Hand-over after the visit to the doner shop group

The customer runs its own shops and looks after its machines with its own fitters. Good cutters are hard to find, and slices vary with the shift. They want a gas doner grill that also cuts the meat by itself. We expect 120 machines a year.

What they need:

- Cones up to 250 kg, 520 mm across and 1,200 mm high, cut over their whole height and down to a core of 80 mm at most.
- 14 burners on 20 mbar gas, with a G1/2 connection. Browning must stay even from the full cone to the last meat.
- Slices from 1 to 8 mm, set by counter staff without tools.
- One full-height strip at least every 10 s, up to 12 hours a day.
- Slices collected where staff can reach them from the front.
- Supply 230 V, single phase, 16 A.
- Floor space 1,200 mm wide and 1,400 mm deep, not counting the supply leads. The ceilings are at 2,700 mm.
- Not over 330 kg without meat; it goes into old buildings.
- Kitchen air up to 40 °C, with fat in it. Staff clean every night with simple hand tools. Whatever touches meat or fat must come off or be easy to wipe. Nobody hoses the machine down.
- One stop button halts all motion and shuts the gas. Unlit gas must never flow when the supply comes back.
- Their fitters must be able to change any motor, bearing or blade on site with ordinary tools.

**Design reasoning**

**What the cone asks for**

A 250 kg cone weighs 2,450 N and stands 1,200 mm high. The knife must cover that height and travel inward from a radius of 260 mm to below 40 mm. I take the push of the cut as 30 N, so weight and heat size this machine more than cutting force does. At 120 a year, tooling isn't justified: I use sawn tube, laser-cut and folded sheet, turned parts and TIG welds, mostly in 304 stainless.

**Where the knife comes from**

A jointed robot arm in front of the grill could reach the cone, but it would stand where the staff collect the meat. Two straight axes do the job in less room. A column beside the grill feeds 300 mm front to rear. A carriage in it lifts 1,208 mm, and a cranked arm reaches across in front of the meat. The cutting edge then goes from 331 to 31 mm from the spit's axis.

**Carrying and turning the meat**

Hanging the cone would put 250 kg on a frame 2.2 m up. Instead it stands on a drive in the base. The weight goes from the plate through an M6 cross bolt (2,450 N / (2 × 20 mm²) = 61 MPa in shear) to a 19 mm square spit, then a 10 mm ball, the shaft and a 30205 taper bearing. The bearing's housing stands on a plate that four M8 screws hang between two 25.4 × 76.2 mm beams. With the load 68 mm from one end of a 600 mm span, each beam sees 74 Nm, or 11 MPa.

As a solid cylinder the cone has 8.5 kg m² of inertia. Turning it 60° in 1.6 s takes 14 Nm. A 400 W servo of 1.27 Nm on an 80:1 worm gives about 50 Nm at 50 % efficiency, and the worm holds the spit during the cut. An M16 cone-point bolt locks hub to shaft. Slackened, it lets staff turn the spit by hand. A pin above steadies the spit's tip and lifts 75 mm to free it.

**Heat that follows the meat**

With fixed burners the gap would grow by 220 mm as the cone shrinks. Moving the spit would mean moving 250 kg, so I move the heater, about 65 kg with its guides (an estimate). Fourteen burners stand in two banks of seven, angled at 25°. Their faces are 397 mm from the axis, which leaves 137 mm to a full cone. The 230 mm travel keeps that gap down to a radius of about 52 mm.

The heater runs on two 19 mm hardened rods. Between them it can grow 610 mm × 17×10⁻⁶ × 180 K = 1.9 mm, so the left blocks float 2 mm each way. The 180 K is a guess, and only 0.1 mm is left for errors in the rods' spacing, so these blocks need more float. A 1.8 Nm gearmotor on a Tr20×4 screw gives about 900 N, against less than 100 N of friction, and the screw holds itself.

**Feed and lift**

The feed is a 16 × 5 ball screw with a 1.27 Nm servo, about 1,400 N against the 30 N push and rail friction. It needs no brake because it is level. At 100 mm/s it follows a 6° cone while the knife drops at 500 mm/s, since that needs only 53 mm/s.

The same screw in the lift would have to turn at 6,000 rpm over 1.3 m and would whirl, so the lift has a toothed belt. Its servo, 5:1 gearbox and 24-tooth pulley give 305 N. Arm and head weigh about 12 kg (an estimate), so with the cut and the 0.3 s ramps they need 170 N. This axis can fall, so its motor has a brake. Size 20 rails carry both axes.

The column's spine is a 101.6 × 50.8 × 4.76 mm tube. With the knife at the top, 30 N bends it 0.2 mm in the feed direction. The arm's weight tips the column sideways, so two acetal jaws on its head run along a bar in the top frame with 0.5 mm play. They leave the height free, so the frames don't strain the rails.

**A head that can be washed**

A reciprocating blade would shake the long arm. I use a 130 mm disc of hardened 420, ground sharp, at 3,000 rpm, which is 20 m/s at the edge. It leans 12°, so only its lower edge meets the meat and the upper rim stands 27 mm further back. A shoe under the edge rides on the meat and sets slices from 0.5 to 10 mm with one thumb screw. A laser sensor behind the arm reads the next strip. A fan blows column air through the hollow arm to keep fat off its lenses.

The head comes off with one plug and three M6 screws, and the guard with one thumb screw. A 5 mm rod locks the spindle for changing the blade.

**Fat, slices and dirt**

Fat runs off the drip tray's front lip, over a perforated slope and into a loose pan on the stand's two front arms. The slope slides off two studs once its knurled nuts are eased. The feed housing has a roof, drain holes and side slots only 7 mm high, too narrow for a finger.

**Gas, power and stopping**

Fourteen 2.8 kW burners make 39 kW, each with a tap and thermocouple. A hose follows the heater to the manifolds. The stop button brakes all five drives. After 0.5 s it drops their power, the lift brake and the gas valve. Once the circuit is live again, a timer keeps the gas shut for another 90 s, longer than the 60 s a thermocouple may take to let its tap close. Burners are relit by hand.

Cables to the column and arm run in two energy chains. The cabinet stands behind the column, with 100 mm left between them at full feed.

**Assembly and service**

The stand comes first, then the feed unit and the base. The heater is built and leak-tested on a bench, brought in from the front and lowered into place with its rods. Column, top frame, head, pod and cabinet follow. The spit drive hangs on four screws and comes out downward. On the finished machine a rail of the stand lies under it. The shaft must then be drawn out upward first, and the rest lowered and slid to the rear past the rail, with only about 5 mm to spare. Motors, rails and bearings are bought standard sizes.

**Check against the brief**

- Cone of 250 kg, 520 × 1,200 mm: met, with the plate in its lower hole. The cone spans 945 to 2,145 mm and the edge 942 to 2,146 mm, so the margins are small, and the feet of base and column must be set to each other at assembly. The plate's collar clears the hub by only 0.65 mm, and the cross bolt's play in its 6.6 mm holes takes 0.6 mm of that. The collar must be shortened.
- Core of 80 mm: met at 62 mm, except at the foot. Inside the plate's 120 mm radius, the shoe and its carrier must stay above the plate, so 14 to 18 mm of meat is left for hand cutting. Missed there. A smaller plate would carry the meat worse, so the customer must say whether hand cutting will do here.
- 14 burners at 20 mbar: met by layout, with flow and flame to be tested. The valve's inlet is G1/2, as asked. Even browning: to be tested. The burners end at 2,104 mm, 41 mm below a full cone's top. If the meat stays pale there, the rows must move up.
- Slices of 1 to 8 mm: met, 0.5 to 10 mm.
- One strip in 10 s: about 7.4 s by calculation (2.7 s down and 2.7 s up at 500 mm/s with 0.3 s ramps, 2 s in and out). Cut quality and the 12-hour day are to be tested. So is collecting, since the open screen halts the cut and only 2.6 s per strip is to spare.
- Front collection: met while the meat is thicker than about 240 mm. Closer in, slices land on the flat drip tray or the meat plate and staff must sweep them forward. Missed there, and hands come under the knife. A scraper and a slide must bring these slices to the pan, to be tried with meat. A screen in front of the knife's hood, down to the pan, must stop all motion when it is opened, by a relay of its own that leaves the burners lit.
- 230 V, 16 A: met, about 12 A with everything at its rating (three servo drives at 2.8 A, the drip tray's heating mat at 1.7 A, about 2 A for the 24 V supplies).
- Space: met, about 1,045 mm wide with the pod swung out, 1,270 mm deep, and 2,418 mm high with the pin raised. The screen must fit into the 130 mm of depth that is left.
- Mass: to be weighed. The estimate is 290 kg, which leaves 40 kg for the screen and the other changes. At the full 330 kg and with meat, that is 5.7 kN on four feet rated at 5 kN each.
- Cleaning: met for the head, the slope, the pan and the drip tray, which is wiped in place. Missed for the brush in the column's slot and the cable chain in its open tray, which catch fat and are hard to wipe. The brush must pull forward out of a holder for washing, which has only 3.5 mm of room beside the arm's flange. The holder and a catch that keeps the brush in are to be worked out. The chain must give way to a closed, smooth one over a loose liner that draws out to the front; whether it can be had this small is to be checked. Kitchen at 40 °C: to be tested.
- Stop and gas: met in the circuit, to be proved on the machine.
- Repairs with hand tools: to be tested. The feed motor is slow to change, because the cabinet stands over it, and the spit's reducer has little room to come out past the stand's rail. How much of the 5 mm welding and levelling errors take is to be worked out, and the rail set lower if too little is left.

Two more weak spots remain. The guard has no interlock, so the knife can run without it; a safety switch must prevent that. Its two channels need four more cores in the head's plug and cable. The switch's place in the head, the larger plug and the cable's way through both chains are to be worked out. The ball will press a dent about 1.3 mm wide into the soft spit's foot (2,450 N at a hardness of 1,800 MPa), so a hardened disc must be let into it.

**Open points**

The model that follows has none of these changes yet.

- These hold up its release: the guard's switch, the screen, the scraper and slide, the brush's holder, the closed chain with its liner, the heater blocks' float, the shorter collar, the disc in the spit's foot, and the reducer's room past the stand's rail.
- So does the customer's answer about the cone's foot, since a no would change the plate or the head.

design.py (build123d, millimetres) builds the pieces and their assembly, and ends with product, the parts list, where each made piece names the folder of its shop programs. Its other words: bodies: what moves as one, the first standing still; joins: how the copies of a body hold; joints: a tree, each at 0 in the pose drawn; stops: copies that meet at the end of a range; couples: gears, screws, belts and cables; cables: drawn only; order: each copy with the way it comes from, and how far; show: about six seconds of the product at work; bends: pressed aside as the other moves; carries: the load of its use; yearly: how many are made in a year; spec: the ratings, loads, sizes and flows of such a product; drives: what moves each axis; tools: tool points with their payload. Part 1 of 6:

FILE: design.py
"""Doner cutting robot with 14 gas burners, for cones up to 250 kg."""

import math
from functools import cache

from build123d import *


# Sheet, plate and tube
SKIN, SHEET, BRACKET, GUSSET, STRIP, PLATE, SLAB = 1.52, 1.9, 3.04, 4.76, 6.35, 7.94, 12.7
BEND_R = {SKIN: 2, SHEET: 2, BRACKET: 4}
RELIEF, CORNER_GAP = 2, 0.2
TUBE, WALL, TUBE_R, SMALL_TUBE = 44.45, 2, 3, 25.4
HALF = TUBE / 2
PITCH = {3: 0.5, 4: 0.7, 5: 0.8, 6: 1, 8: 1.25, 10: 1.5, 12: 1.75, 16: 2}
CORE = {3: 2.5, 4: 3.3, 5: 4.2, 6: 5, 8: 6.8, 10: 8.5, 12: 10.2, 16: 14}
CLEAR = {3: 3.4, 4: 4.5, 5: 5.5, 6: 6.6, 8: 9, 10: 11}
TAPPING_PILOT, TAPPING_CLEAR, WIDE_PILOT = 2.7, 4, 3.3  # for tapping screws 3.5, and 4.2
CLINCH = {4: (5.4, 7.9, 2), 6: (8.7, 11, 4)}  # self-clinching nuts: hole, body, height
DOWEL, SEAT_K5, SEAT_M5, LEAD_IN = {3: 2.98, 4: 3.98}, 0.01, 0.016, 0.5  # holes reamed for pressed pins; the oversize of bearing seats k5 and m5; the chamfer of a bore
STUD_L, LUG_L, LUG_UP = 12, 17, 2.25  # M5 studs, and the barrel of an earth lug on one
SLEEVE, SLEEVE_HOLE, SLEEVE_WALL = {6: 12.7, 8: 15.875}, {6: 12.8, 8: 16}, {6: 3, 8: 3.5}

# Base: heights from the top of the deck, the spit's axis at x = y = 0
DECK_Z, BASE_HALF, BASE_Y = 795, 328, (-95, 560)
BEAM_W, BEAM_H = 25.4, 76.2
BASE_H, BEAM_Z = SHEET + BEAM_H, -SHEET - BEAM_H / 2
SIDE_BEAM_X, SPIT_BEAM_X = BASE_HALF - SHEET - BEAM_W / 2, 130
BEAM_Y = (BASE_Y[0] + SHEET, BASE_Y[1] - SHEET)
WIRE_HOLE, WIRE_HOLE_D, CONDUIT = (460, -23), 25, (21, 24, 230)
GUIDE_BOLTS = [(y, -25) for y in (110, 300, 505)]
CHAIN_BOLTS = [(y, -62) for y in (130, 400)]
BEARER_X, BEARER_Y = 240, (-30, 500)
BELLY_Y, BELLY_HALF, BELLY_H = (-66, 230), 108, 50
BELLY_SCREWS = [(x, y) for x in (-SPIT_BEAM_X, SPIT_BEAM_X) for y in (-40, 200)]
TRAY_HALF, TRAY_Y, TRAY_H, TRAY_LIP = 325, (-107, 520), 25, (26, 18)
COLLAR_D, COLLAR_H = 82.55, 28
TRAY_PINS, TRAY_PIN_HOLE = [(-BEARER_X, 0), (BEARER_X, 0)], 7  # they keep the collar clear of the hub's pins
PAN_Y, PAN_H, PAN_SLOPE = (-482, -100), 62, 32
STRAINER_HALF, STRAINER_L, STRAINER_SLOPE, STRAINER_Y, STRAINER_LAP = 310, 160, 43, -109, 44
STRAINER_HOLE, STRAINER_PITCH, STRAINER_COUNT = 7, (39.5, 37.5), (16, 4)
STRAINER_STUDS, STRAINER_SHIFT = [(x, BEAM_Y[0] + BEAM_W / 2) for x in (-290, 290)], 7
VALVE_X, VALVE_Z, VALVE_Y = 230, 20, 625
WARMER_HALF, WARMER_FRONT, WARMER_H, WARMER_TAB, MAT = 75, 70, SMALL_TUBE - 0.3, -40, (130, 400)
MAT_Y = WARMER_FRONT + 10 + MAT[1] / 2
WARMER_STUDS, WARMER_WIRE, WARMER_EARTH, DECK_EARTH = [(-45, -25), (45, -25)], (-30, 12), (0, -12), (30, -48)
REAR_WIRE, REAR_WIRE_D = (-50, -58), 16  # the leads leave the base between the posts

# Stand
STAND_X, LEG_Y = (-552, BASE_HALF - HALF), (27, 452)
RUNNER_Z, STAND_TOP = 69, 611
RAIL_Z = STAND_TOP - HALF
RUNNER_FRONT, STAND_FRONT, STAND_REAR = -421, -482, LEG_Y[1] + HALF
LEFT_ARM_X, FLOOR_FOOT_Y, BASE_FOOT_Y = -306, (-378, LEG_Y[1]), (-48, LEG_Y[1])
FOOT_D, FOOT_H, BUSH_D, BUSH_L, BASE_LEG_L, BASE_LEG_THREAD = 80, 77, 22.225, 21, 46, 30
CUP, CUP_TAB, CUP_H = 88, 34, 12
BUSH_PROUD = BASE_LEG_L - TUBE + WALL  # a floor bush bears on both walls of its runner
STRAP_Y, STRAP_W, STRAP_TOP, FRONT_STRAP_W, FRONT_STRAP_TOP = 228, 44, 741, 25, 703
LEVELLING = 6

# Spit drive, from the deck: a size 50 worm reducer with M8 on an 85 circle and a 25 bore
DRIVE_Z, DRIVE_Y, LEDGE_W, DECK_HOLE = -SHEET - SLAB, (-65, 85), 25, 116  # the drive's plate hangs under two ledges and comes out downward
LEDGE_X = SPIT_BEAM_X - (BEAM_W + LEDGE_W) / 2
LEDGE_BOLT_Y = (DRIVE_Y[0] + 20, DRIVE_Y[1] - 20)
REDUCER_Z, REDUCER_H, WORM_X, WORM_FLANGE_Y = DRIVE_Z - PLATE, 87, 50, 80
REDUCER_PILOT, REDUCER_BOLT = 70, 85 / 2 / math.sqrt(2)
HOUSING_FLANGE, HOUSING_D, HOUSING_H = (110, 10), 68, 65
TAPER_Z, TAPER_D, TAPER_W = 41, 52, 16.25  # 30205
SHAFT_FLOAT = 1  # the shaft stands out under the reducer's hollow shaft, so its washer retains it and loads no bearing
SHAFT_D, SHAFT_HEAD_D, SHAFT_Z = 25, 32, (REDUCER_Z - REDUCER_H - 2.5 - SHAFT_FLOAT, 93)
KEY, KEY_Z, KEYWAY_DEPTH, SHAFT_THREAD, BALL_SEAT = (8, 7, 50), REDUCER_Z - REDUCER_H / 2, 4, 18, (10.2, 4.8)  # DIN 6885 key
KEYWAY_W = KEY[0] - 0.03  # P9
HUB_D, HUB_Z, HUB_SKIRT = 120, (48, 123), (100, 21)
HUB_SQUARE, HUB_PILOT, HUB_FUNNEL, SPIT_FOOT = 18, 17.5, 30, (17.94, 29, 3.5)  # the spit's milled foot: its square, length and lead
HUB_PIN_X, BALL_D, BALL_Z, SHAFT_HEAD_R = 45, 10, 91, (SHAFT_HEAD_D - 0.05) / 2
MODE_BOLT, MODE_BOLT_TIP, MODE_BOLT_Z, MODE_BOLT_SEAT = (16, 45), 4, 81, (3, 15)  # its point locks hub and shaft without play, in a 90 degree seat
SPIT, SPIT_Z, SPIT_TIP_L, SPIT_TIP_D = 19.05, (DECK_Z + BALL_Z + BALL_D / 2, 2158), 42, 12
MEAT_PLATE_D, MEAT_Z, MEAT_COLLAR_L = 240, 990, 20
MEAT_BOLT_Z, FULL_CONE_DROP = MEAT_Z - STRIP - MEAT_COLLAR_L / 2, 45  # the plate goes one hole lower for a cone of 1200
MEAT_ROWS, MEAT_STRIPS = [(0, 120), (37, 130), (412, 147), (832, 157), (1046, 170)], 18

# Posts, holder and top frame
FRAME_Z, POST_X, POST_Y = 2292, 100, BASE_Y[1] + HALF
BRIDGE_Z, TOP_Z = FRAME_Z - HALF, FRAME_Z + HALF
CROSS_Y, BRIDGE_BOLT_X = (187, 372), 57
TOP_BEAM_X, TOP_FRONT = -410, -190
GUIDE_BEAM, GUIDE_BEAM_REAR = (57.15, 63.5), 394
GUIDE_BEAM_X = TOP_BEAM_X - HALF - GUIDE_BEAM[0] / 2
SLEEVE_Z, HOLDER_D, HOLDER_Z, HOLDER_LIFT, HOLDER_SCREW_Z = (2250, 2304), 35, (2170, 2343), 75, 2283
HOLDER_COLLAR = (43, 4)  # stands on the sleeve, so the pin can't fall through
HOLDER_FLAT, HOLDER_SLOT, HOLDER_BORE, HOLDER_FUNNEL, HOLDER_BUSH_L = 15.5, 6.35, (16, 34), (31, 13), 16

# Heater guides and drive, from the deck
ROD_X, ROD_Z, ROD_D, ROD_Y, ROD_THREAD = 305, 86, 19.05, (66, 550), 16
BUSHING_Y, BUSHING_L, BUSHING_UP, BUSHING_HOLES, RING_T = (325, 521), 50, 21, 20, 4
BUSHING_FLOAT, ROD_SHIM = 2, 0.5  # the left blocks float so far each way, for the heater's growth; the rods drop in and are shimmed
ROD_L = ROD_Y[1] - ROD_Y[0] - ROD_SHIM
HEATER_TRAVEL = BUSHING_Y[0] - BUSHING_L / 2 - RING_T - ROD_Y[0]
LEAD_X, LEAD_Z, LEAD_NUT_Y, LEAD_NUT, LEAD_PITCH = 357, 73, 415, 36, 4
LUG_SPAN, LEVER_D, LEVER_THREAD = 130, 10, 16
GUIDE_H, OVERHANG, BOX_X, BOX_TOP, BOX_REAR = 45, (290, 53), 396, 100, 628
BOX_KNEE, BOX_TOE, BOX_SLOT = -19, (357, -52), (130, 425)
GEARMOTOR_HOLES = [(u, v) for u in (-14, 14) for v in (14, -26)]
HOME_SENSOR, SENSOR_WIRE = (327, 78), (346, -36)  # the switch faces the end of the right rear bushing block
FK12_BOLT, FK12_L, FK12_FLANGE, FK12_PILOT, FK12_COLLAR = 15.5, 27, 10, 36, 1  # FK12 support: pilot 36 g6, M4 on a 44 circle
FK12_FLATS, FK12_D = 44, 54  # its flange
FK12_NUT, FK12_NUT_ROOM = (19, 8), 28  # M12x1 lock nut, and a hole that takes its socket

# Heater, from the middle of its floor's front edge
HEATER_Y, HEATER_Z = 280, DECK_Z + ROD_Z + BUSHING_UP + PLATE + BRACKET
HEATER_HALF, HEATER_D, HEATER_H, HEATER_LIP, HEATER_RETURN = 295, 260, 1250, 27, 22
BANK_ANGLE, BANK_ROOT, BANK_L = 25, (18, 158), 185
BANK_END = (BANK_ROOT[0] + BANK_L * math.cos(math.radians(BANK_ANGLE)), BANK_ROOT[1] - BANK_L * math.sin(math.radians(BANK_ANGLE)))
CHEEK = [(205, 30), (266, SKIN)]
ROW_PITCH, ROWS, FIRST_ROW, REAR_TAP_UP = 169, 7, 109, 56
ROW_Z = [FIRST_ROW + ROW_PITCH * k for k in range(ROWS)]
BURNER, BURNER_FACE, BURNER_DEPTH, BURNER_SCREW_X, VENTURI_L = (140, 136), (172, 164), 40, 79, 58
TAP_Y, TAP_OUTLET_X, TAP_MOUTH = (130, 198), 262, 22
MANIFOLD, MANIFOLD_WALL, MANIFOLD_X, GAS_PORT = 22.225, GUSSET, 226, 12
GAS_INLET_X, GAS_INLET_Z = -190, 22
MANIFOLD_SCREWS = [(MANIFOLD_X, y) for y in (TAP_Y[0] + 24, TAP_Y[1] - 24)]
GAS_TUBE, GAS_TUBE_WALL, GAS_TUBE_R, GAS_TUBE_Y, GAS_SOCKET = 6.35, 0.8, 16, 247, 8
GAS_THREAD, GAS_NUT, GAS_OLIVE, TAP_NUT = (12, 1), (14, 7, 5), (9, 3.5), (14, 4)  # compression joints, and the taps' sealing lock nuts
BACK_SCREWS = [(x, z) for x in (12 - HEATER_HALF, HEATER_HALF - 12) for z in (60, 400, 850, 1220)]
WING_AT, WING_L, WING_ANGLE, WING_OPEN, WING_PIN_D, WING_PIN_L = (281, -11), 72, 23, 100, 6.35, 1295
WING_TUBE_D, WING_TUBE_WALL, WING_PIN_THREAD = 12.7, 3, 11
WING_PLAY, WING_STOP_R, WING_STOP_D = 0.7, 14, 6  # the play is the wave washer's room
APRON_H, LEAD_NUT_L, LUG_TOP = 58, 40, LEAD_Z + LEAD_NUT / 2 + 1

# Feed unit, from the middle of its housing's lower front edge
COLUMN_X, FEED_Y, FEED_Z = -490, -235, 692
FEED_HALF, FEED_L, FEED_H, FEED_FOOT_X = 101.5, 945, 144, 62
FEED_INSIDE = FEED_HALF - BRACKET
TIE_Y = FEED_Y + HALF
FEED_RAIL_X, FEED_BEAM_H, FEED_BEAM_L, FEED_RAIL_Y, FEED_RAIL_L = 60, 75.5, 553, 8, 480
FEED_BEAM_TOP, LADDER_HALF = BRACKET + FEED_BEAM_H, FEED_RAIL_X - BEAM_W / 2
FEED_TRAVEL, BUFFER_H, BALL_LEAD, SCREW_Z = 300, 8, 5, 42
FEED_BUFFER_D, LIFT_BUFFER_D = 12, 20
SADDLE_L, SADDLE_HALF, SADDLE_FLOOR, SADDLE_Z = 150, 96, 20, FEED_BEAM_TOP + 30
SADDLE_Y = BRACKET + SLAB + BUFFER_H + SADDLE_L / 2
SADDLE_TOP, SADDLE_WING_Z = FEED_H + 17, SADDLE_Z + SADDLE_FLOOR
SADDLE_WING_X, SADDLE_TABS, SADDLE_WING_SCREW = 81.5, (40, 40), (88, 36)  # the tabs' length and place
SKIRT_X, SKIRT_L, SKIRT_Z, SKIRT_CHAMFER = FEED_HALF + 4, 170, (96, SADDLE_TOP - 3), 24
SEAT_BAR_X, SEAT_NOTCH = 82, (96, 14)  # the notches let a key down to the wings' screws
SIDE_SLOT, SLOT_PLAY = 7, 1.1  # too narrow for a finger, and under the covers' drip edges
SIDE_WALL_H = SADDLE_WING_Z - SLOT_PLAY
DRAIN_D, DRAINS = 8, [(x, y) for x in (-85, 0, 85) for y in (130, 400, 600, 880)]
LADDER_Y = (BRACKET, SADDLE_Y + SADDLE_L / 2 + FEED_TRAVEL + BUFFER_H, BRACKET + FEED_BEAM_L - SLAB)
LADDER_BOLT_Z, BEAM_BOLT_Y, FEED_BUFFER_Z = (16, 66), (90, 280, 440), 118
FEED_BLOCK_Y = (SADDLE_Y - 39.5, SADDLE_Y + 39.5)
NUT_BRACKET, NUT_BORE, NUT_BOLT, NUT_BRACKET_BOLT_X = (56, 19.05), 28, 19 / math.sqrt(2), 18
FEED_SENSOR_Y = (SADDLE_Y, SADDLE_Y + FEED_TRAVEL)
FEED_COVER_HALF, CABINET_BAR_Y = FEED_HALF + 0.4 + SKIN, (632, 920)
FEED_COVER_SEAM, COVER_STRAP_HOLES = 280, (55, 12)  # each half lifts off while the column stands over the other
CHAIN_TRAY_Y, CHAIN_TRAY_Z, CHAIN_HOLE_Y = (-230, 430), (700, 745), 620
CHAIN_W, CHAIN_END, CHAIN_END_HOLES = 28, (34, 2.5), [(-5, 10), (5, 10)]  # energy chains: their width; the length and floor of an end bracket
FEED_CHAIN_H, FEED_CHAIN_R, FEED_CHAIN_X, FEED_CHAIN_Y = 19, 57, 126, (420, 92)  # y of the fixed and the moving end
FEED_CHAIN_LOW = CHAIN_TRAY_Z[0] + BRACKET - FEED_Z
FEED_CHAIN_HIGH = FEED_CHAIN_LOW + FEED_CHAIN_H + 2 * FEED_CHAIN_R
INLET_AT = (-40, 70)

# Rails and blocks, size 20, and the plain guide on the column's head: two jaws that steady it sideways and leave it free in every other way
RAIL_PITCH, RAIL_H, RAIL_SEAT, BLOCK_H, BLOCK_HOLES = 60, 17.5, 9, 30, (16, 18)
TOP_GAP, TOP_RAIL, TOP_RAIL_L, TOP_BLOCK_Y = 24, 15.875, 400, 82
TOP_BLOCK, TOP_PLAY, TOP_BLOCK_HOLE, TOP_BLOCK_SCREW_Y, TOP_WASHER = (25.4, 57, 12.7), 0.5, 9, 14, (15, 2)  # the holes let the jaws be set 2 each way
TOP_BLOCK_X = (TOP_RAIL + TOP_PLAY + TOP_BLOCK[0]) / 2
SERVO_BOLT, SERVO_PILOT = 70 / 2 / math.sqrt(2), 50  # 60 flange, 14 shaft
SERVO_L, BRAKED_SERVO_L, SERVO_TAIL, SERVO_SOCKET_X = 98, 134, 20, 10

# Column, from the middle of its lower front edge
COLUMN_Z = FEED_Z + SADDLE_TOP
COLUMN_D, COLUMN_H, FACET = 177, FRAME_Z - TOP_GAP - COLUMN_Z, (35.5, 13)
STRIP_X, STRIP_Y, SLOT_CAP_H, SLOT_END, BRUSH_FOOT = 138, 128, 67, 45, 11  # the arm stops more than 25 short of each end of its slot
FOOT_BOLTS = [(x, SADDLE_Y + y) for x in (-90, 90) for y in (-64, 64)]
SPINE, SPINE_X, SPINE_Y, SPINE_SKIM, SPINE_SEAT, SPINE_WELD = (101.6, 50.8), 35, 110, 0.5, 21, 3  # a seat for each rail is faced between the welds
SPINE_FRONT = SPINE_Y + SPINE_SKIM - SPINE[1]
SPINE_LEFT, LIFT_RAIL_X, LIFT_RAIL_Z, LIFT_RAIL_L = SPINE_X - SPINE[0] / 2, (SPINE_X - 25, SPINE_X + 25), 17, 1380
ARM_Z, CARRIAGE_HALF, CARRIAGE_X, CARRIAGE_Y = 992, 83, (-18, 133), SPINE_Y + BLOCK_H
LIFT_DOWN = ARM_Z - CARRIAGE_HALF - BUFFER_H - SLAB
LIFT_UP = COLUMN_H - SLAB - BUFFER_H - CARRIAGE_HALF - ARM_Z
LIFT_BLOCK_Z, LIFT_BUFFER = (-42, 42), (SPINE_X, CARRIAGE_Y + SLAB / 2)
PULLEY_X, PULLEY_Z, PULLEY_TEETH, BELT_PITCH = -64, (53, 1363), 24, 5
PULLEY_R, BELT_T, BELT_Y, GEARBOX_Y, GEARBOX_BOLT = 18.5, 1.6, (112, 137), 97, 52 / 2 / math.sqrt(2)  # HTD 5M: a back of 1.6 under round teeth of 2.1
CLAMP_HALF, CLAMP_Y, BELT_SQUEEZE, BELT_GROOVE = 22, (98, CARRIAGE_Y + SLAB), 0.2, (3.175, 2.2, 8)  # a groove's width and depth, and their number
CLAMP_SCREWS = [(y, z) for y in (104, CARRIAGE_Y + SLAB / 2) for z in (-13, 13)]
LIFT_SENSOR_X, LIFT_SENSOR_Y, LIFT_OVERRUN = -25, 78, 2  # the belt block's edge trips each switch so far before its buffer
LIFT_SENSOR_Z = (ARM_Z - LIFT_DOWN - CLAMP_HALF + LIFT_OVERRUN, ARM_Z + LIFT_UP + CLAMP_HALF - LIFT_OVERRUN)
COVER_FRONT_SCREWS, COVER_RIGHT_Y, COVER_LEFT_Y, COVER_BACK_X = (-40, 15, 70), (15, 62), (60, 140), (-60, 60)
SLOT_CAP_SCREWS = [(158, z) for z in (18, SLOT_CAP_H - 18)]
COLUMN_WIRE_HOLE, COLUMN_WIRE_D, COLUMN_EARTH = (119, 153), 22, (50, 18)
RISER_X, RISER_TIES = 30, (150, 450, 750)  # the head's cables
LIFT_CHAIN_H, LIFT_CHAIN_R, LIFT_CHAIN_Y, LIFT_CHAIN_Z = 15, 45, 30, (720, 0)  # z of the fixed end, and of the moving end on the arm
CHAIN_BAR_X, CHAIN_BAR_H, CHAIN_BAR_SCREW_Z = SPINE_LEFT + LIFT_CHAIN_H + 2 * LIFT_CHAIN_R, 20, (4, 16)

# Arm, in the column's frame at the height of its own middle
ARM_W, ARM_H, ARM_WALL, ARM_R = 25.4, 63.5, 3, 4.5
ARM_X, ARM_KNEE_Y, ARM_CRANK, ARM_END_X = 118, -37, 115, 380
ARM_ELBOW = (ARM_X + ARM_CRANK, ARM_KNEE_Y - ARM_CRANK)
ARM_WIRE_D, ARM_WIRE_Z, CARRIAGE_WIRE, ARM_CAP_WIRE = 16, 15, (93, 36), (12, 14)
PURGE_AT, PURGE_FAN, PURGE_BORE, PURGE_BOLT = (117, -15), (30, 15), 26, 12  # a fan blows cool air from the column down the arm to the contour sensor
ARM_BOLTS = [(ARM_X + x, z) for x in (-7, 7) for z in (-46, 46)]

# Knife head. The carrier's frame is under the arm's front edge, in line with the spit; the head's is the blade's middle
CARRIER_Y, CARRIER_Z = FEED_Y + ARM_ELBOW[1] - ARM_W / 2, COLUMN_Z + ARM_Z - ARM_H / 2
CARRIER_X, CARRIER_H, CARRIER_STEP, CARRIER_D, CRADLE = (-254, 77), 52, (-85, -68, 33), 42, (51, 15)
CARRIER_SCREWS = [(x, ARM_W / 2) for x in (-235, -180, -125)]
NUT_STRIP = (126, 15)
BLADE_AT, HEAD_TILT, BLADE_D, BLADE_T, BLADE_BEVEL, BLADE_BORE = (-344.5, 1892), 12, 130, 1.5, 8, 12
BLADE_PINS = [(14.5, 0), (-7, 9)]  # unequal, so that the blade fits one way round only
BLADE_LOCK, BLADE_LOCK_D = (42, 0), 5.2  # a 5 rod through the blade into the head plate holds the spindle for the blade's screw
HEAD_PLATE_Y, CHEEK_X = -38, 72
GUARD_HALF, GUARD_TOP, GUARD_SHOULDER, GUARD_LOW, GUARD_FOOT, GUARD_Y = 71, (28, 72), 28, -12, -26, 4
GUARD_SCREW, GUARD_PIN_Z = (HEAD_PLATE_Y + PLATE / 2, 0), (-18, 16)  # two pins keep the guard from turning
GUARD_PINS = [(GUARD_SCREW[0], z) for z in GUARD_PIN_Z]
SPINDLE_NOSE, SPINDLE_BODY, SPINDLE_BOLT_R, KNIFE_MOTOR_BOLT = (45, -8), (76, -78), 30, 47.14 / 2
SPINDLE_BEARING_Y, SPINDLE_END, SPINDLE_SCREW_Y, SPINDLE_SOCKET, SPINDLE_THREAD = (-17, -44), -72, -64, 18, 13  # two 6002
PRELOAD_GAP, BEARING_PLAY = 1.5, 0.1
HOOD_HALF, HOOD_Z, HOOD_END, HOOD_SCREW_Z = 48, (-48, 44), -182, -34
HOOD_SCREW_Y, HOOD_SOCKET, SOCKET_D, PLUG_L = (-85, -160), (-52, -22), 16, 38  # the head unplugs for washing
CHEEK_SIZE, SHOE_Z, SHOE_FACE, SHOE_RANGE, SHOE_PINS = (51, 37), (1, 13), 65.7, (-7, 2.5), (18, 42)
SHOE_SHOULDER = (5.5, 4)  # DIN 923 M4
SPLASH_PATH, SPLASH_Z = [(0, 0), (0, 56), (54, 72), (64, 80)], (14, 167)  # clears a cone of 580
SPLASH_SCREWS = [(y, 27) for y in (18, 41)]
RANGER_AT, RANGER_AIM, RANGER_HOLES = (-137, 43), 55, [(0, -7), (0, 2)]  # behind the arm; its beam meets the next strip on every cone
RANGER_Z, RANGER_FACE, RANGER_EYE, RANGER_WIRE_X = (ARM_R, 58), 19.5, (10, 18, 22), -162  # the hood's height, its slanted face and the slot in it
RANGER_HOOD, RANGER_HOOD_SCREWS = (-175, -111, 64), [(x, ARM_R + PLATE / 2) for x in (-165, -140)]

# Pod: it swivels about POD_AT; its face is sloped
POD_AT, POD_SWIVEL, POD_STOP_R, SWIVEL_DISC = (-350, 742), 20, 60, (84, 3)
POD, POD_SLOPE, POD_FACE_AT = (182, 126, 57), 41, (-60.5, 85.5)
SCREEN, SCREEN_AT, SCREEN_STUDS, STOP_AT = (98, 56), (-14, 4), (52, 42), (66, 4)
POD_SCREWS = [(y, -44) for y in (-40, 40)]
NECK_HALF, NECK_REAR, NECK_H, NECK_WIRE, POD_WIRE_D = 89, 75, 82, (-72, 45), 16
POD_BRACKET_Z, POD_BRACKET_D, TONGUE_HALF, TONGUE_FRONT = (12, 144), 35, 56, -400
POD_BOLTS, POD_WIRE = [(x, z) for x in (-80, 80) for z in (88, 128)], (-82, 30)

# Cabinet, from the middle of its lower front edge; on its panel, u runs to the front and v up
CABINET_Y, CABINET_D, CABINET_H, CABINET_RETURN = 577, 368, 804, 22  # 100 stay clear behind the column
CABINET_BOLTS = [(x, y - CABINET_Y) for x in (-70, 40) for y in CABINET_BAR_Y]
DOOR_SCREWS = [(y, z) for y in (12, CABINET_D - 12) for z in (40, CABINET_H / 2, CABINET_H - 40)]
SILL_SCREWS, GASKET_T = [(CABINET_D / 2, z) for z in (CABINET_RETURN / 2, CABINET_H - CABINET_RETURN / 2)], 2  # the gasket as squeezed
PANEL, PANEL_RAIL_V, PANEL_Z = (316, 730), (-345, 345), CABINET_H / 2
PANEL_X = FEED_HALF - SKIN - SMALL_TUBE - GUSSET
PANEL_STUDS = [(u, v) for u in (-140, 140) for v in PANEL_RAIL_V]
SERVO_DRIVES, BLDC_DRIVES = [(u, -215) for u in (115, 55, -5)], [(u, -215) for u in (-65, -115)]
SERVO_DRIVE, BLDC_DRIVE = (45, 160, 140), (35, 120, 95)
DIN_V, DIN_L, DIN_STOP_W = (-45, 78, 190), 300, 6
DIN_UNITS = {"Breaker": (-120, 0, (36, 82, 70)), "Mains filter": (-77, 0, (50, 85, 60)), "Control supply": (10, 0, (40, 125, 110)),
             "Power supply": (85, 0, (110, 125, 128)), "Contactor-1": (-70, 1, (45, 77, 86)), "Contactor-2": (-25, 1, (45, 77, 86)),
             "Motor fuses": (15, 1, (35, 82, 70)), "Safety relay": (55, 1, (45, 99, 114)), "Gas timer": (90, 1, (25, 90, 70)),
             "PLC": (70, 2, (130, 90, 75)), "Terminal row": (-70, 2, (120, 56, 46))}
DIN_STOPS = [("Breaker", -1), ("Mains filter", 1), ("Control supply", -1), ("Power supply", 1), ("Contactor-1", -1), ("Gas timer", 1),
             ("Terminal row", -1), ("PLC", 1)]
BOARD, BOARD_AT, BOARD_HOLES, BOARD_T, STANDOFF_L = (120, 70), (0, 290), (55, 30), 1.6, 12
BOARD_PLUGS = {"supply": (-42, -27), "signals": (40, -27), "fan": (52, -12), "gas": (-42, 27), "brake": (42, 27)}
FAN, FAN_AT, FAN_BOLT, SWITCH_AT, EARTH_AT = (92, 25), (-30, 690), 41.25, (-45, 480), (-75, 120)
GRILLE, VENT_D, DOOR_VENTS = (100, 8), 72, [(CABINET_D / 2 + y, 120) for y in (-55, 55)]

WAYS = {"+X": (1, 0, 0), "-X": (-1, 0, 0), "+Y": (0, 1, 0), "-Y": (0, -1, 0), "+Z": (0, 0, 1), "-Z": (0, 0, -1)}


# Sketches. Across X they are drawn in y and z, across Y in x and z, across Z in x and y.

def outline(corners):
    """A polygon; a third number rounds that corner."""
    with BuildSketch() as sketch:
        Polygon(*[corner[:2] for corner in corners], align=None)
        for u, v, radius in (corner for corner in corners if len(corner) == 3):
            fillet(sketch.vertices().sort_by_distance((u, v, 0))[0], radius)
    return sketch.sketch


def oblong(width, height, points=((0, 0),), radius=0):
    with BuildSketch() as sketch:
        with Locations(*points):
            RectangleRounded(width, height, radius) if radius else Rectangle(width, height)
    return sketch.sketch


def span(u0, u1, v0, v1, radius=0):
    return oblong(abs(u1 - u0), abs(v1 - v0), [((u0 + u1) / 2, (v0 + v1) / 2)], radius)


def circles(d, points=((0, 0),)):
    with BuildSketch() as sketch:
        with Locations(*points):
            Circle(d / 2)
    return sketch.sketch


def slots(width, between, points, angle=0):
    with BuildSketch() as sketch:
        with Locations(*points):
            SlotCenterToCenter(between, width, rotation=angle)
    return sketch.sketch


def hexagon(flats):
    with BuildSketch() as sketch:
        RegularPolygon(flats / 2, 6, major_radius=False)
    return sketch.sketch


def flatted(d, flat):
    """A shaft's section with one flat, so far from the middle."""
    with BuildSketch() as sketch:
        Circle(d / 2)
        with Locations((flat + d / 2, 0)):
            Rectangle(d, d, mode=Mode.SUBTRACT)
    return sketch.sketch


def keyed(d, width, reach):
    """A shaft's section with its key, or a bore with its keyway."""
    with BuildSketch() as sketch:
        Circle(d / 2)
        Rectangle(reach, width, align=(Align.MIN, Align.CENTER))
    return sketch.sketch


def folded(path, gauge):
    """The section of a bent sheet whose metal lies to the left of the path."""
    points = [Vector(*point) for point in path]
    ways = [(b - a).normalized() for a, b in zip(points, points[1:])]
    near, far = [], []
    for point, before, after in zip(points, ways[:1] + ways, ways + ways[-1:]):
        mitre = Vector(-before.Y - after.Y, before.X + after.X) / (1 + before.dot(after))
        turn, inner = before.cross(after).Z, BEND_R[gauge]
        radii = [(), ()] if abs(turn) < 1e-6 else [(inner + gauge,), (inner,)][::1 if turn > 0 else -1]
        near.append((point.X, point.Y, *radii[0]))
        far.append((point.X + mitre.X * gauge, point.Y + mitre.Y * gauge, *radii[1]))
    return outline(near + far[::-1])


def both_sides(right):
    """A path from left to right, from its right half."""
    return [(-u, *rest) for u, *rest in right[::-1]] + list(right)


def four(u, v=None, about=(0, 0)):
    return [(about[0] + i * u, about[1] + k * (v or u)) for i in (-1, 1) for k in (-1, 1)]


def moved(points, du, dv):
    return [(u + du, v + dv) for u, v in points]


def rail_holes(length):
    count = round(length / RAIL_PITCH)
    return [length / 2 + RAIL_PITCH * (k - (count - 1) / 2) for k in range(count)]


# Features of the part that is being built

def across(axis, level):
    return {"X": Plane.YZ.offset(level), "Y": Plane.XZ.offset(-level), "Z": Plane.XY.offset(level)}[axis]


def pad(axis, start, end, sketch, mode=Mode.ADD):
    extrude(across(axis, min(start, end)) * sketch, amount=abs(end - start), dir=WAYS["+" + axis], mode=mode)


def cut(axis, start, end, sketch):
    pad(axis, start, end, sketch, Mode.SUBTRACT)


def holes(axis, start, end, d, points=((0, 0),)):
    cut(axis, start, end, circles(d, points))


def turned(profile, mode=Mode.ADD):
    """A profile of (radius, z), revolved about Z."""
    revolve(Plane.XZ * outline(profile), Axis.Z, mode=mode)


def facing(way, level, points=((0, 0),), frame=Location()):
    """Places on a face that looks that way; their z points out of it."""
    sheet = across(way[1], level)
    return [frame * Plane(sheet.from_local_coords(point), x_dir=sheet.x_dir, z_dir=WAYS[way]).location for point in points]


@cache
def blind_hole(d, depth, core, run_out):
    with BuildPart() as hole:
        floor = depth + run_out
        wall = [(d / 2, -depth), (core / 2, -depth)] if run_out else []
        turned([(0, 0), (d / 2, 0), *wall, (core / 2, -floor), (0, -floor - 0.3 * core)])
    return hole.part


def drilled(way, level, d, depth, points=((0, 0),)):
    add([at * blind_hole(d, depth, d, 0) for at in facing(way, level, points)], mode=Mode.SUBTRACT)


def tapped(way, level, d, depth, points=((0, 0),)):
    add([at * blind_hole(d, depth, CORE[d], 3 * PITCH[d]) for at in facing(way, level, points)], mode=Mode.SUBTRACT)


def lead_in(way, level, d, points=((0, 0),)):
    with Locations(*facing(way, level, points)):
        Cone(d / 2 - LEAD_IN, d / 2 + LEAD_IN, 2 * LEAD_IN, align=(Align.CENTER, Align.CENTER, Align.MAX), mode=Mode.SUBTRACT)


def box_tube(axis, start, end, width=TUBE, height=TUBE, wall=WALL, radius=TUBE_R):
    pad(axis, start, end, oblong(width, height, radius=radius))
    cut(axis, start, end, oblong(width - 2 * wall, height - 2 * wall, radius=max(radius - wall, 0)))


def mitre(at, outward):
    """Saws off what lies beyond the plane through that point."""
    split(bisect_by=Plane(at, z_dir=outward), keep=Keep.BOTTOM)


def setback(gauge):
    return BEND_R[gauge] + gauge


def channel(half, rim, gauge):
    """A U with its back on v = 0 and its legs up to rim, which may be negative."""
    return folded(both_sides([(half, 0), (half, rim)])[::1 if rim > 0 else -1], gauge)


def pan(half_x, half_y, rim, gauge):
    """A pan with its back on z = 0, relieved corners, and sides that meet for the corner welds."""
    inset, foot = setback(gauge) + RELIEF, math.copysign(setback(gauge), rim)
    for axis, other, half, length in (("Y", "X", half_x, half_y), ("X", "Y", half_y, half_x)):
        pad(axis, inset - length, length - inset, channel(half, rim, gauge))
        reach = length - gauge - CORNER_GAP
        for side in (-1, 1):
            pad(other, side * half, side * (half - gauge), span(-reach, reach, foot, rim))


def bushing(outside, bore, length, edge=0.5):
    turned([(bore / 2 + edge, 0), (outside / 2 - edge, 0), (outside / 2, edge), (outside / 2, length - edge), (outside / 2 - edge, length),
            (bore / 2 + edge, length), (bore / 2, length - edge), (bore / 2, edge)])


# Frames of the assemblies
BASE = Pos(0, 0, DECK_Z)
HEATER = Pos(0, HEATER_Y, HEATER_Z)
FEED = Pos(COLUMN_X, FEED_Y, FEED_Z)
COLUMN = Pos(COLUMN_X, FEED_Y, COLUMN_Z)
ARM = COLUMN * Pos(0, 0, ARM_Z)
CARRIER = Pos(0, CARRIER_Y, CARRIER_Z)
HEAD = Pos(0, *BLADE_AT) * Rot(HEAD_TILT, 0, 0)
SPINDLE = HEAD * Rot(-90, 0, 0)
NECK = Pos(COLUMN_X, *POD_AT)
POD_FACE = Pos(0, *POD_FACE_AT) * Rot(POD_SLOPE, 0, 0)
CABINET = FEED * Pos(0, CABINET_Y, FEED_H)
PANEL_FACE = CABINET * Plane((PANEL_X, CABINET_D / 2, PANEL_Z), x_dir=(0, -1, 0), z_dir=(-1, 0, 0)).location
STRAINER = Pos(0, STRAINER_Y, SKIN) * Rot(STRAINER_SLOPE, 0, 0)


def bank(side):
    """The face of a burner bank, +1 right or -1 left: x along it and outward, z out of it toward the meat."""
    cos, sin = math.cos(math.radians(BANK_ANGLE)), math.sin(math.radians(BANK_ANGLE))
    middle = (side * (BANK_ROOT[0] + BANK_END[0]) / 2, (BANK_ROOT[1] + BANK_END[1]) / 2, 0)
    return Plane(middle, x_dir=(side * cos, -sin, 0), z_dir=(-side * sin, -cos, 0))


def seen_from(frame, *point):
    return (frame.inverse() * Pos(*point)).position


JET = bank(1).from_local_coords((0, 0, -BURNER_DEPTH)) + Vector(0, VENTURI_L, 0)


# The stand

def make_runner():
    start = RUNNER_FRONT + SHEET
    with BuildPart() as runner:
        box_tube("Y", 0, STAND_REAR - SHEET - start)
        holes("Z", -HALF, 0, 22.5, [(0, y - start) for y in FLOOR_FOOT_Y])
    return runner.part


def make_leg():
    with BuildPart() as leg:
        box_tube("Z", 0, RAIL_Z - RUNNER_Z - TUBE)
    return leg.part


def make_cross_rail():
    with BuildPart() as rail:
        box_tube("X", 0, STAND_X[1] - STAND_X[0] - TUBE)
    return rail.part


def make_right_arm():
    start = STAND_FRONT + SHEET
    with BuildPart() as arm:
        box_tube("Y", 0, STAND_REAR - SHEET - start)
        holes("X", -HALF, HALF, SLEEVE_HOLE[8], [(STRAP_Y - start, 0)])
    return arm.part


def make_left_arm():
    with BuildPart() as arm:
        box_tube("Y", 0, LEG_Y[0] - HALF - STAND_FRONT - SHEET)
    return arm.part


def make_left_rail():
    with BuildPart() as rail:
        box_tube("Y", 0, STAND_REAR - SHEET - TIE_Y - HALF)
    return rail.part


def make_front_tie():
    reach = FEED_FOOT_X + HALF - SHEET
    with BuildPart() as tie:
        box_tube("X", -reach, reach)
        holes("Y", -HALF, HALF, SLEEVE_HOLE[8])
    return tie.part


def make_bearer():
    with BuildPart() as bearer:
        box_tube("Y", 0, LEG_Y[0] - TIE_Y - TUBE)
    return bearer.part


def make_tube_cap():
    with BuildPart() as cap:
        pad("Z", 0, SHEET, oblong(TUBE, TUBE, radius=TUBE_R))
    return cap.part


def make_tube_sleeve():
    with BuildPart() as sleeve:
        pad("Z", -TUBE, 0, circles(SLEEVE[8]))
        holes("Z", -TUBE, 0, SLEEVE[8] - 2 * SLEEVE_WALL[8])
    return sleeve.part


def make_foot_cup():
    edge, tab = CUP / 2 - setback(SHEET) - RELIEF, CUP_TAB / 2
    with BuildPart() as cup:
        pad("Z", 0, SHEET, outline(both_sides([(tab, edge), (edge, tab), (edge, -tab), (tab, -edge)])))
        for axis in "XY":
            pad(axis, -tab, tab, channel(CUP / 2, CUP_H, SHEET))
    return cup.part


def make_foot_bush():
    with BuildPart() as bush:
        bushing(BUSH_D, 12, BUSH_L)
    return bush.part


def make_side_strap():
    with BuildPart() as strap:
        pad("X", 0, BRACKET, span(-STRAP_W / 2, STRAP_W / 2, -20, STRAP_TOP - RAIL_Z, 2))
        cut("X", 0, BRACKET, slots(CLEAR[8], LEVELLING, [(0, 0)], 90))
    return strap.part


def make_front_strap():
    low = FRONT_STRAP_W / 2
    with BuildPart() as strap:
        pad("Y", -BRACKET, 0, outline([(-low, -16, 10), (low, -16, 10), (low, FRONT_STRAP_TOP - RAIL_Z), (-low, FRONT_STRAP_TOP - RAIL_Z)]))
        cut("Y", -BRACKET, 0, slots(CLEAR[8], LEVELLING, [(0, 0)], 90))
    return strap.part


# The base

def make_deck():
    middle = sum(BASE_Y) / 2
    with BuildPart() as deck:
        pan(BASE_HALF, BASE_Y[1] - middle, -BASE_H, SHEET)
        holes("Z", -SHEET, 0, DECK_HOLE, [(0, -middle)])
        holes("Z", -SHEET, 0, 5, moved(STRAINER_STUDS, 0, -middle))
        holes("Y", 0, BASE_Y[1] - middle, 5, WARMER_STUDS + [DECK_EARTH])
        holes("Y", 0, BASE_Y[1] - middle, REAR_WIRE_D, [REAR_WIRE])
        holes("X", -BASE_HALF, BASE_HALF, WIRE_HOLE_D, moved([WIRE_HOLE], -middle, 0))
        holes("X", -BASE_HALF, BASE_HALF, CLEAR[6], moved(GUIDE_BOLTS, -middle, 0))
        holes("X", -BASE_HALF, 0, CLEAR[6], moved(CHAIN_BOLTS, -middle, 0))
    return deck.part


def make_side_beam():
    with BuildPart() as beam:
        box_tube("Y", BEAM_Y[0] + BEND_R[SHEET], BEAM_Y[1] - BEND_R[SHEET], BEAM_W, BEAM_H)
        holes("X", -BEAM_W, BEAM_W, WIRE_HOLE_D, moved([WIRE_HOLE], 0, -BEAM_Z))
        holes("X", -BEAM_W, BEAM_W, SLEEVE_HOLE[6], moved(GUIDE_BOLTS + CHAIN_BOLTS, 0, -BEAM_Z))
    return beam.part


def make_beam_sleeve():
    with BuildPart() as sleeve:
        pad("Z", -BEAM_W, 0, circles(SLEEVE[6]))
        holes("Z", -BEAM_W, 0, SLEEVE[6] - 2 * SLEEVE_WALL[6])
    return sleeve.part


def make_cross_beam():
    with BuildPart() as beam:
        box_tube("X", BEAM_W / 2 - SIDE_BEAM_X, SIDE_BEAM_X - BEAM_W / 2, BEAM_W, BEAM_H)
        holes("Y", -BEAM_W, BEAM_W, REAR_WIRE_D, moved([REAR_WIRE], 0, -BEAM_Z))
    return beam.part


def make_spit_beam():
    with BuildPart() as beam:
        box_tube("Y", BEAM_Y[0] + BEAM_W, BEAM_Y[1] - BEAM_W, BEAM_W, BEAM_H)
        holes("X", -BEAM_W, BEAM_W, WIRE_HOLE_D, moved([WIRE_HOLE], 0, -BEAM_Z))
        holes("Z", -BEAM_H, 0, WIDE_PILOT, [(0, y) for x, y in BELLY_SCREWS if x > 0])
    return beam.part


LEDGE_BOLTS = [(x, y) for x in (-LEDGE_X, LEDGE_X) for y in LEDGE_BOLT_Y]


def make_drive_ledge():
    with BuildPart() as ledge:
        pad("Z", 0, SLAB, span(-LEDGE_W / 2, LEDGE_W / 2, *DRIVE_Y))
        holes("Z", 0, SLAB, 8, [(0, y) for y in LEDGE_BOLT_Y])
    return ledge.part


def make_drive_plate():
    half = LEDGE_X + LEDGE_W / 2 - 2
    with BuildPart() as plate:
        pad("Z", 0, PLATE, span(-half, half, *DRIVE_Y, 4))
        holes("Z", 0, PLATE, REDUCER_PILOT)  # H7: it centres the bearing housing on the reducer
        lead_in("+Z", PLATE, REDUCER_PILOT)
        holes("Z", 0, PLATE, CLEAR[8], four(REDUCER_BOLT) + LEDGE_BOLTS)
    return plate.part


def make_base_leg():
    with BuildPart() as leg:
        bushing(BUSH_D, 12, BASE_LEG_L)
        holes("Z", BASE_LEG_THREAD, BASE_LEG_L, 14)
    return leg.part


def make_tray_bearer():
    with BuildPart() as bearer:
        box_tube("Y", 0, BEARER_Y[1] - BEARER_Y[0], SMALL_TUBE, SMALL_TUBE)
        holes("Z", 0, SMALL_TUBE, TRAY_PIN_HOLE, [(0, TRAY_PINS[0][1] - BEARER_Y[0])])
    return bearer.part


def make_valve_bracket():
    with BuildPart() as bracket:
        pad("X", -40, 40, folded([(VALVE_Y - BASE_Y[1] + 22, 0), (0, 0), (0, -70)], BRACKET))
        holes("Z", -BRACKET, 0, CLEAR[5], [(x, VALVE_Y - BASE_Y[1]) for x in (-12, 12)])
    return bracket.part


def make_belly_cover():
    brim = SPIT_BEAM_X + BEAM_W / 2
    with BuildPart() as cover:
        pad("Y", *BELLY_Y, folded(both_sides([(BELLY_HALF, -BELLY_H), (BELLY_HALF, -SKIN), (brim, -SKIN)]), SKIN))
        holes("Z", -SKIN, 0, CLEAR[4], BELLY_SCREWS)
        cut("Z", -BELLY_H, -10, slots(5, 80, [(0, y) for y in range(100, 201, 20)]))
    return cover.part


def make_warmer():
    """Carries the heating mat close under the drip tray, and draws out between the posts."""
    inset, rear = setback(SKIN) + RELIEF, BASE_Y[1] + SKIN
    with BuildPart() as warmer:
        pad("Y", WARMER_FRONT, rear - inset, channel(WARMER_HALF, -WARMER_H, SKIN))
        pad("X", inset - WARMER_HALF, WARMER_HALF - inset, folded([(rear, WARMER_TAB - WARMER_H), (rear, 0), (rear - 20, 0)], SKIN))
        holes("Y", BASE_Y[1], rear, CLEAR[6], moved(WARMER_STUDS, 0, -WARMER_H))
        holes("Y", BASE_Y[1], rear, 12.2, moved([WARMER_WIRE], 0, -WARMER_H))
    return warmer.part


def make_drip_tray():
    """Wiped in place; fat runs off over its front lip, into the pan."""
    inset, (front, rear), (lip, drop) = setback(SKIN) + RELIEF, TRAY_Y, TRAY_LIP
    with BuildPart() as tray:
        pad("Y", front + inset, rear, channel(TRAY_HALF, TRAY_H, SKIN))
        pad("X", inset - TRAY_HALF, TRAY_HALF - inset, folded([(front - lip, -drop), (front, 0), (rear, 0)], SKIN))
        for side in (-1, 1):
            pad("X", side * TRAY_HALF, side * (TRAY_HALF - SKIN), span(front - lip + 2, rear, setback(SKIN), TRAY_H))
        holes("Z", 0, SKIN, COLLAR_D - 2 * WALL)
    return tray.part


def make_tray_end():
    """Welded in all round."""
    with BuildPart() as end:
        pad("Y", -SKIN, 0, outline(both_sides([(TRAY_HALF - SKIN, SKIN, BEND_R[SKIN]), (TRAY_HALF - SKIN, TRAY_H)])))
    return end.part


PAN_PATH = [(PAN_Y[0], PAN_H), (PAN_Y[0] + PAN_SLOPE, 0), (PAN_Y[1], 0), (PAN_Y[1], PAN_H)]


def make_meat_pan():
    with BuildPart() as meat_pan:
        pad("X", SKIN - BASE_HALF, BASE_HALF - SKIN, folded(PAN_PATH, SKIN))
    return meat_pan.part


def make_pan_side():
    front, toe, heel, rear = PAN_PATH
    with BuildPart() as side:
        pad("X", 0, SKIN, outline([front, (*toe, setback(SKIN)), (*heel, setback(SKIN)), rear]))
    return side.part


def make_tray_collar():
    with BuildPart() as collar:
        pad("Z", 0, COLLAR_H, circles(COLLAR_D))
        holes("Z", 0, COLLAR_H, COLLAR_D - 2 * WALL)
    return collar.part

def make_strainer():
    """The sloping perforated plate. It hangs in two bayonet slots: with the nuts eased, from the sides, it slides aside and pulls forward for washing."""
    local = lambda y, z: tuple(seen_from(STRAINER, 0, y, z))[1:]
    start, root = -10, -setback(SKIN)
    with BuildPart() as strainer:
        pad("Y", 2 - STRAINER_L, start, channel(STRAINER_HALF, -12, SKIN))
        inset = STRAINER_HALF - setback(SKIN) - RELIEF
        pad("X", -inset, inset, folded([local(STRAINER_Y + STRAINER_LAP, SKIN), (0, 0), (-STRAINER_L, 0)], SKIN))
        cheek = outline([(start, root), (start, -14), local(BASE_Y[0], -22), local(BASE_Y[0], -73), (2 - STRAINER_L, -12), (2 - STRAINER_L, root)])
        for side in (-1, 1):
            pad("X", side * STRAINER_HALF, side * (STRAINER_HALF - SKIN), cheek)
        with Locations((0, -STRAINER_L / 2, 0)):
            with GridLocations(*STRAINER_PITCH, *STRAINER_COUNT):
                Hole(STRAINER_HOLE / 2, 2 * SKIN)
        for leg in (slots(CLEAR[5], STRAINER_SHIFT, moved(STRAINER_STUDS, STRAINER_SHIFT / 2, 0)),
                    slots(CLEAR[5], STRAINER_LAP, moved(STRAINER_STUDS, STRAINER_SHIFT, STRAINER_LAP / 2), 90)):
            extrude(STRAINER.inverse() * leg, amount=2 * SKIN, both=True, mode=Mode.SUBTRACT)
    return strainer.part


# Posts, holder and top frame

def make_post():
    height = BRIDGE_Z - DECK_Z + BASE_H
    with BuildPart() as post:
        box_tube("Z", 0, height + TUBE)
        mitre((0, 0, height), (-1, 0, 1))
    return post.part


def make_post_bridge():
    with BuildPart() as bridge:
        box_tube("X", -POST_X - TUBE, POST_X + TUBE)
        for side in (-1, 1):
            mitre((side * POST_X, 0, 0), (side, 0, -1))
        holes("Z", -HALF, HALF, SLEEVE_HOLE[8], [(-BRIDGE_BOLT_X, 0), (BRIDGE_BOLT_X, 0)])
    return bridge.part


def make_holder_arm():
    with BuildPart() as arm:
        box_tube("Y", HALF - 1 + SHEET, BASE_Y[1])
        holes("Z", -HALF, HALF, SLEEVE_HOLE[8], [(0, y) for y in CROSS_Y])
    return arm.part


def make_holder_sleeve():
    length = SLEEVE_Z[1] - SLEEVE_Z[0]
    with BuildPart() as sleeve:
        bushing(TUBE, HOLDER_D, length)
        cut("Z", 0, length, span(-HALF, HALF, HALF - 1, TUBE))
        holes("X", 0, HALF, 6, [(0, HOLDER_SCREW_Z - SLEEVE_Z[0])])
    return sleeve.part


def make_holder_pin():
    r, top, screw = (HOLDER_D - 0.08) / 2, HOLDER_Z[1] - HOLDER_Z[0], HOLDER_SCREW_Z - HOLDER_Z[0]
    (collar_d, collar_h), seat, (mouth, depth) = HOLDER_COLLAR, SLEEVE_Z[1] - HOLDER_Z[0], HOLDER_FUNNEL
    with BuildPart() as pin:
        turned([(0, depth), (HOLDER_BORE[0] / 2, depth), (mouth / 2, 0), (r - 1, 0), (r, 1), (r, seat), (collar_d / 2, seat),
                (collar_d / 2, seat + collar_h), (11.5, top - 25), (15.5, top - 2), (14, top), (0, top)])
        drilled("-Z", 0, *HOLDER_BORE)
        cut("X", HOLDER_FLAT, HOLDER_D, slots(HOLDER_SLOT, HOLDER_LIFT, [(0, screw - HOLDER_LIFT / 2)], 90))
    return pin.part


def make_guide_beam():
    with BuildPart() as beam:
        box_tube("Y", 0, GUIDE_BEAM_REAR - TOP_FRONT - 2 * SHEET, *GUIDE_BEAM, wall=GUSSET)
    return beam.part


def make_top_rail():
    with BuildPart() as rail:
        pad("Y", 0, TOP_RAIL_L, oblong(TOP_RAIL, TOP_RAIL))
    return rail.part


def make_guide_beam_cap():
    with BuildPart() as cap:
        pad("Z", 0, SHEET, oblong(*GUIDE_BEAM, radius=TUBE_R))
    return cap.part


def make_top_beam():
    with BuildPart() as beam:
        box_tube("Y", 0, POST_Y + HALF - TOP_FRONT - 2 * SHEET)
    return beam.part


def make_top_cross():
    with BuildPart() as cross:
        box_tube("X", TOP_BEAM_X + HALF, HALF)
        holes("Z", -HALF, HALF, SLEEVE_HOLE[8])
    return cross.part


def make_rear_cross():
    with BuildPart() as cross:
        box_tube("X", TOP_BEAM_X + HALF, POST_X + HALF - SHEET)
        holes("Z", -HALF, HALF, SLEEVE_HOLE[8], [(-BRIDGE_BOLT_X, 0), (BRIDGE_BOLT_X, 0)])
    return cross.part


# The spit

def make_bearing_housing():
    (flange_d, flange_t), r, pilot, bore = HOUSING_FLANGE, HOUSING_D / 2, (REDUCER_PILOT - 0.02) / 2, (TAPER_D - 0.03) / 2
    with BuildPart() as housing:
        foot = [(22, -3), (pilot - 0.5, -3), (pilot, -2.5), (pilot, 0), (flange_d / 2, 0), (flange_d / 2, flange_t), (r, flange_t)]
        turned([*moved(foot, 0, DRIVE_Z), (r, HOUSING_H - 1), (r - 1, HOUSING_H), (bore + 1, HOUSING_H), (bore, HOUSING_H - 1), (bore, TAPER_Z),
                (22, TAPER_Z)])
        holes("Z", DRIVE_Z, DRIVE_Z + flange_t, CLEAR[8], four(REDUCER_BOLT))
    return housing.part


def make_spit_shaft():
    (low, top), seat, r, head = SHAFT_Z, TAPER_Z + TAPER_W, SHAFT_D / 2, SHAFT_HEAD_R
    seat_r, (pilot, mouth) = (SHAFT_D + SEAT_M5) / 2, MODE_BOLT_SEAT
    with BuildPart() as shaft:
        turned([(0, low), (r - 1, low), (r - 0.02, low + 1), (r - 0.02, TAPER_Z - 2), (seat_r, TAPER_Z - 1), (seat_r, seat), (head, seat),
                (head, top - 1), (head - 1, top), (0, top)])
        tapped("-Z", low, 8, SHAFT_THREAD)
        drilled("+Z", top, *BALL_SEAT)
        cut("X", r - KEYWAY_DEPTH, r, slots(KEYWAY_W, KEY[2] - KEY[0], [(0, KEY_Z)], 90))
        drilled("+Y", head, pilot, mouth / 2, [(0, MODE_BOLT_Z)])
        with Locations(*facing("+Y", head, [(0, MODE_BOLT_Z)])):
            CounterSinkHole(pilot / 2, mouth / 2, mouth / 2, 90)
    return shaft.part


def make_hub():
    r, height, (skirt_d, skirt_h), seat = HUB_D / 2, HUB_Z[1] - HUB_Z[0], HUB_SKIRT, SHAFT_Z[1] - HUB_Z[0]
    bore, funnel = SHAFT_HEAD_D / 2, HUB_FUNNEL / 2
    with BuildPart() as hub:
        turned([(skirt_d / 2, 0), (r - 1, 0), (r, 1), (r, height - 1), (r - 1, height), (funnel, height), (0, height - funnel), (0, seat), (bore, seat),
                (bore, skirt_h + 1), (bore + 1, skirt_h), (skirt_d / 2, skirt_h)])
        cut("Z", seat, height, oblong(HUB_SQUARE, HUB_SQUARE))
        holes("Y", 0, r, MODE_BOLT[0], [(0, MODE_BOLT_Z - HUB_Z[0])])
        drilled("-Z", skirt_h, DOWEL[4], 12, [(-HUB_PIN_X, 0), (HUB_PIN_X, 0)])
    return hub.part


def make_spit():
    square, length, lead = SPIT_FOOT
    with BuildPart() as spit:
        pad("Z", 0, length, oblong(square, square))
        chamfer(spit.edges().group_by(Axis.Z)[0], lead)
        pad("Z", length, SPIT_Z[1] - SPIT_Z[0], oblong(SPIT, SPIT))
        holes("X", -SPIT, SPIT, CLEAR[6], [(0, MEAT_BOLT_Z - SPIT_Z[0] - drop) for drop in (0, FULL_CONE_DROP)])
    return spit.part


def make_spit_tip():
    r = (SPIT_TIP_D - 0.2) / 2
    with BuildPart() as tip:
        turned([(0, 0), (9, 0), (9, 6), (r, 10), (r, SPIT_TIP_L - 4), (2, SPIT_TIP_L), (0, SPIT_TIP_L)])
    return tip.part


def make_meat_plate():
    with BuildPart() as plate:
        pad("Z", -STRIP, 0, circles(MEAT_PLATE_D))
        cut("Z", -STRIP, 0, oblong(SPIT + 0.3, SPIT + 0.3))
    return plate.part


def make_plate_collar():
    with BuildPart() as collar:
        box_tube("Z", -MEAT_COLLAR_L / 2, MEAT_COLLAR_L / 2, SMALL_TUBE, SMALL_TUBE, 3)
        holes("X", -SMALL_TUBE, SMALL_TUBE, CLEAR[6])
    return collar.part


# Heater guides and drive

def make_guide_plate():
    with BuildPart() as plate:
        pad("X", -STRIP / 2, STRIP / 2, span(ROD_Y[0] - PLATE, ROD_Y[1] + PLATE, -GUIDE_H, 0))
        holes("X", -STRIP, STRIP, 6, GUIDE_BOLTS)
        holes("X", -STRIP, STRIP, CONDUIT[1] + 0.2, [WIRE_HOLE])
    return plate.part


def bracket_outline(outer):
    """A rod bracket: it stands on the guide plate and reaches in over the tray's rim."""
    top, (reach, under), foot = BOX_TOP - SKIN, OVERHANG, BASE_HALF + STRIP
    return outline([*outer, (reach, top, 4), (reach, under, 4), (BASE_HALF, under, 2), (BASE_HALF, 0), (foot, 0)])


def box_end_outline():
    inside, foot = BOX_X - SKIN, BASE_HALF + STRIP
    return bracket_outline([(foot, BOX_TOE[1] + 2), (BOX_TOE[0] - 1, BOX_TOE[1] + 2), (inside, BOX_KNEE + 1.5), (inside, BOX_TOP - SKIN, 3)])


def make_rod_bracket():
    with BuildPart() as bracket:
        pad("Y", -PLATE / 2, PLATE / 2, bracket_outline([(BASE_HALF + STRIP, -GUIDE_H), (348, -GUIDE_H), (348, 55, 10), (320, BOX_TOP - SKIN, 10)]))
        holes("Y", -PLATE, PLATE, CLEAR[8], [(ROD_X, ROD_Z)])
    return bracket.part


def make_screw_plate():
    with BuildPart() as plate:
        pad("Y", -PLATE, 0, box_end_outline())
        holes("Y", -PLATE, 0, CLEAR[8], [(ROD_X, ROD_Z)])
        holes("Y", -PLATE, 0, FK12_NUT_ROOM, [(LEAD_X, LEAD_Z)])
        holes("Y", -PLATE, 0, 4, four(FK12_BOLT, about=(LEAD_X, LEAD_Z)))
        tapped("+X", BOX_X - SKIN, 4, 8, [(-PLATE / 2, z) for z in (0, 45)])
    return plate.part


def make_gearmotor_plate():
    with BuildPart() as plate:
        pad("Y", 0, PLATE, box_end_outline())
        holes("Y", 0, PLATE, CLEAR[8], [(ROD_X, ROD_Z)])
        holes("Y", 0, PLATE, 26, [(LEAD_X, LEAD_Z)])
        holes("Y", 0, PLATE, CLEAR[4], moved(GEARMOTOR_HOLES, LEAD_X, LEAD_Z))
        holes("Y", 0, PLATE, 8, [HOME_SENSOR])
        holes("Y", 0, PLATE, 18, [(360, -20)])
        holes("Y", 0, PLATE, 9, [SENSOR_WIRE])
        tapped("+X", BOX_X - SKIN, 4, 8, [(PLATE / 2, z) for z in (0, 45)])
    return plate.part


def make_heater_rod():
    length, r = ROD_L, ROD_D / 2
    with BuildPart() as rod:
        turned([(0, 0), (r - 1, 0), (r, 1), (r, length - 1), (r - 1, length), (0, length)])
        tapped("-Z", 0, 8, ROD_THREAD)
        tapped("+Z", length, 8, ROD_THREAD)
    return rod.part


BOX_SCREWS = [(y, z) for y in (ROD_Y[0] - PLATE / 2, ROD_Y[1] + PLATE / 2) for z in (0, 45)]
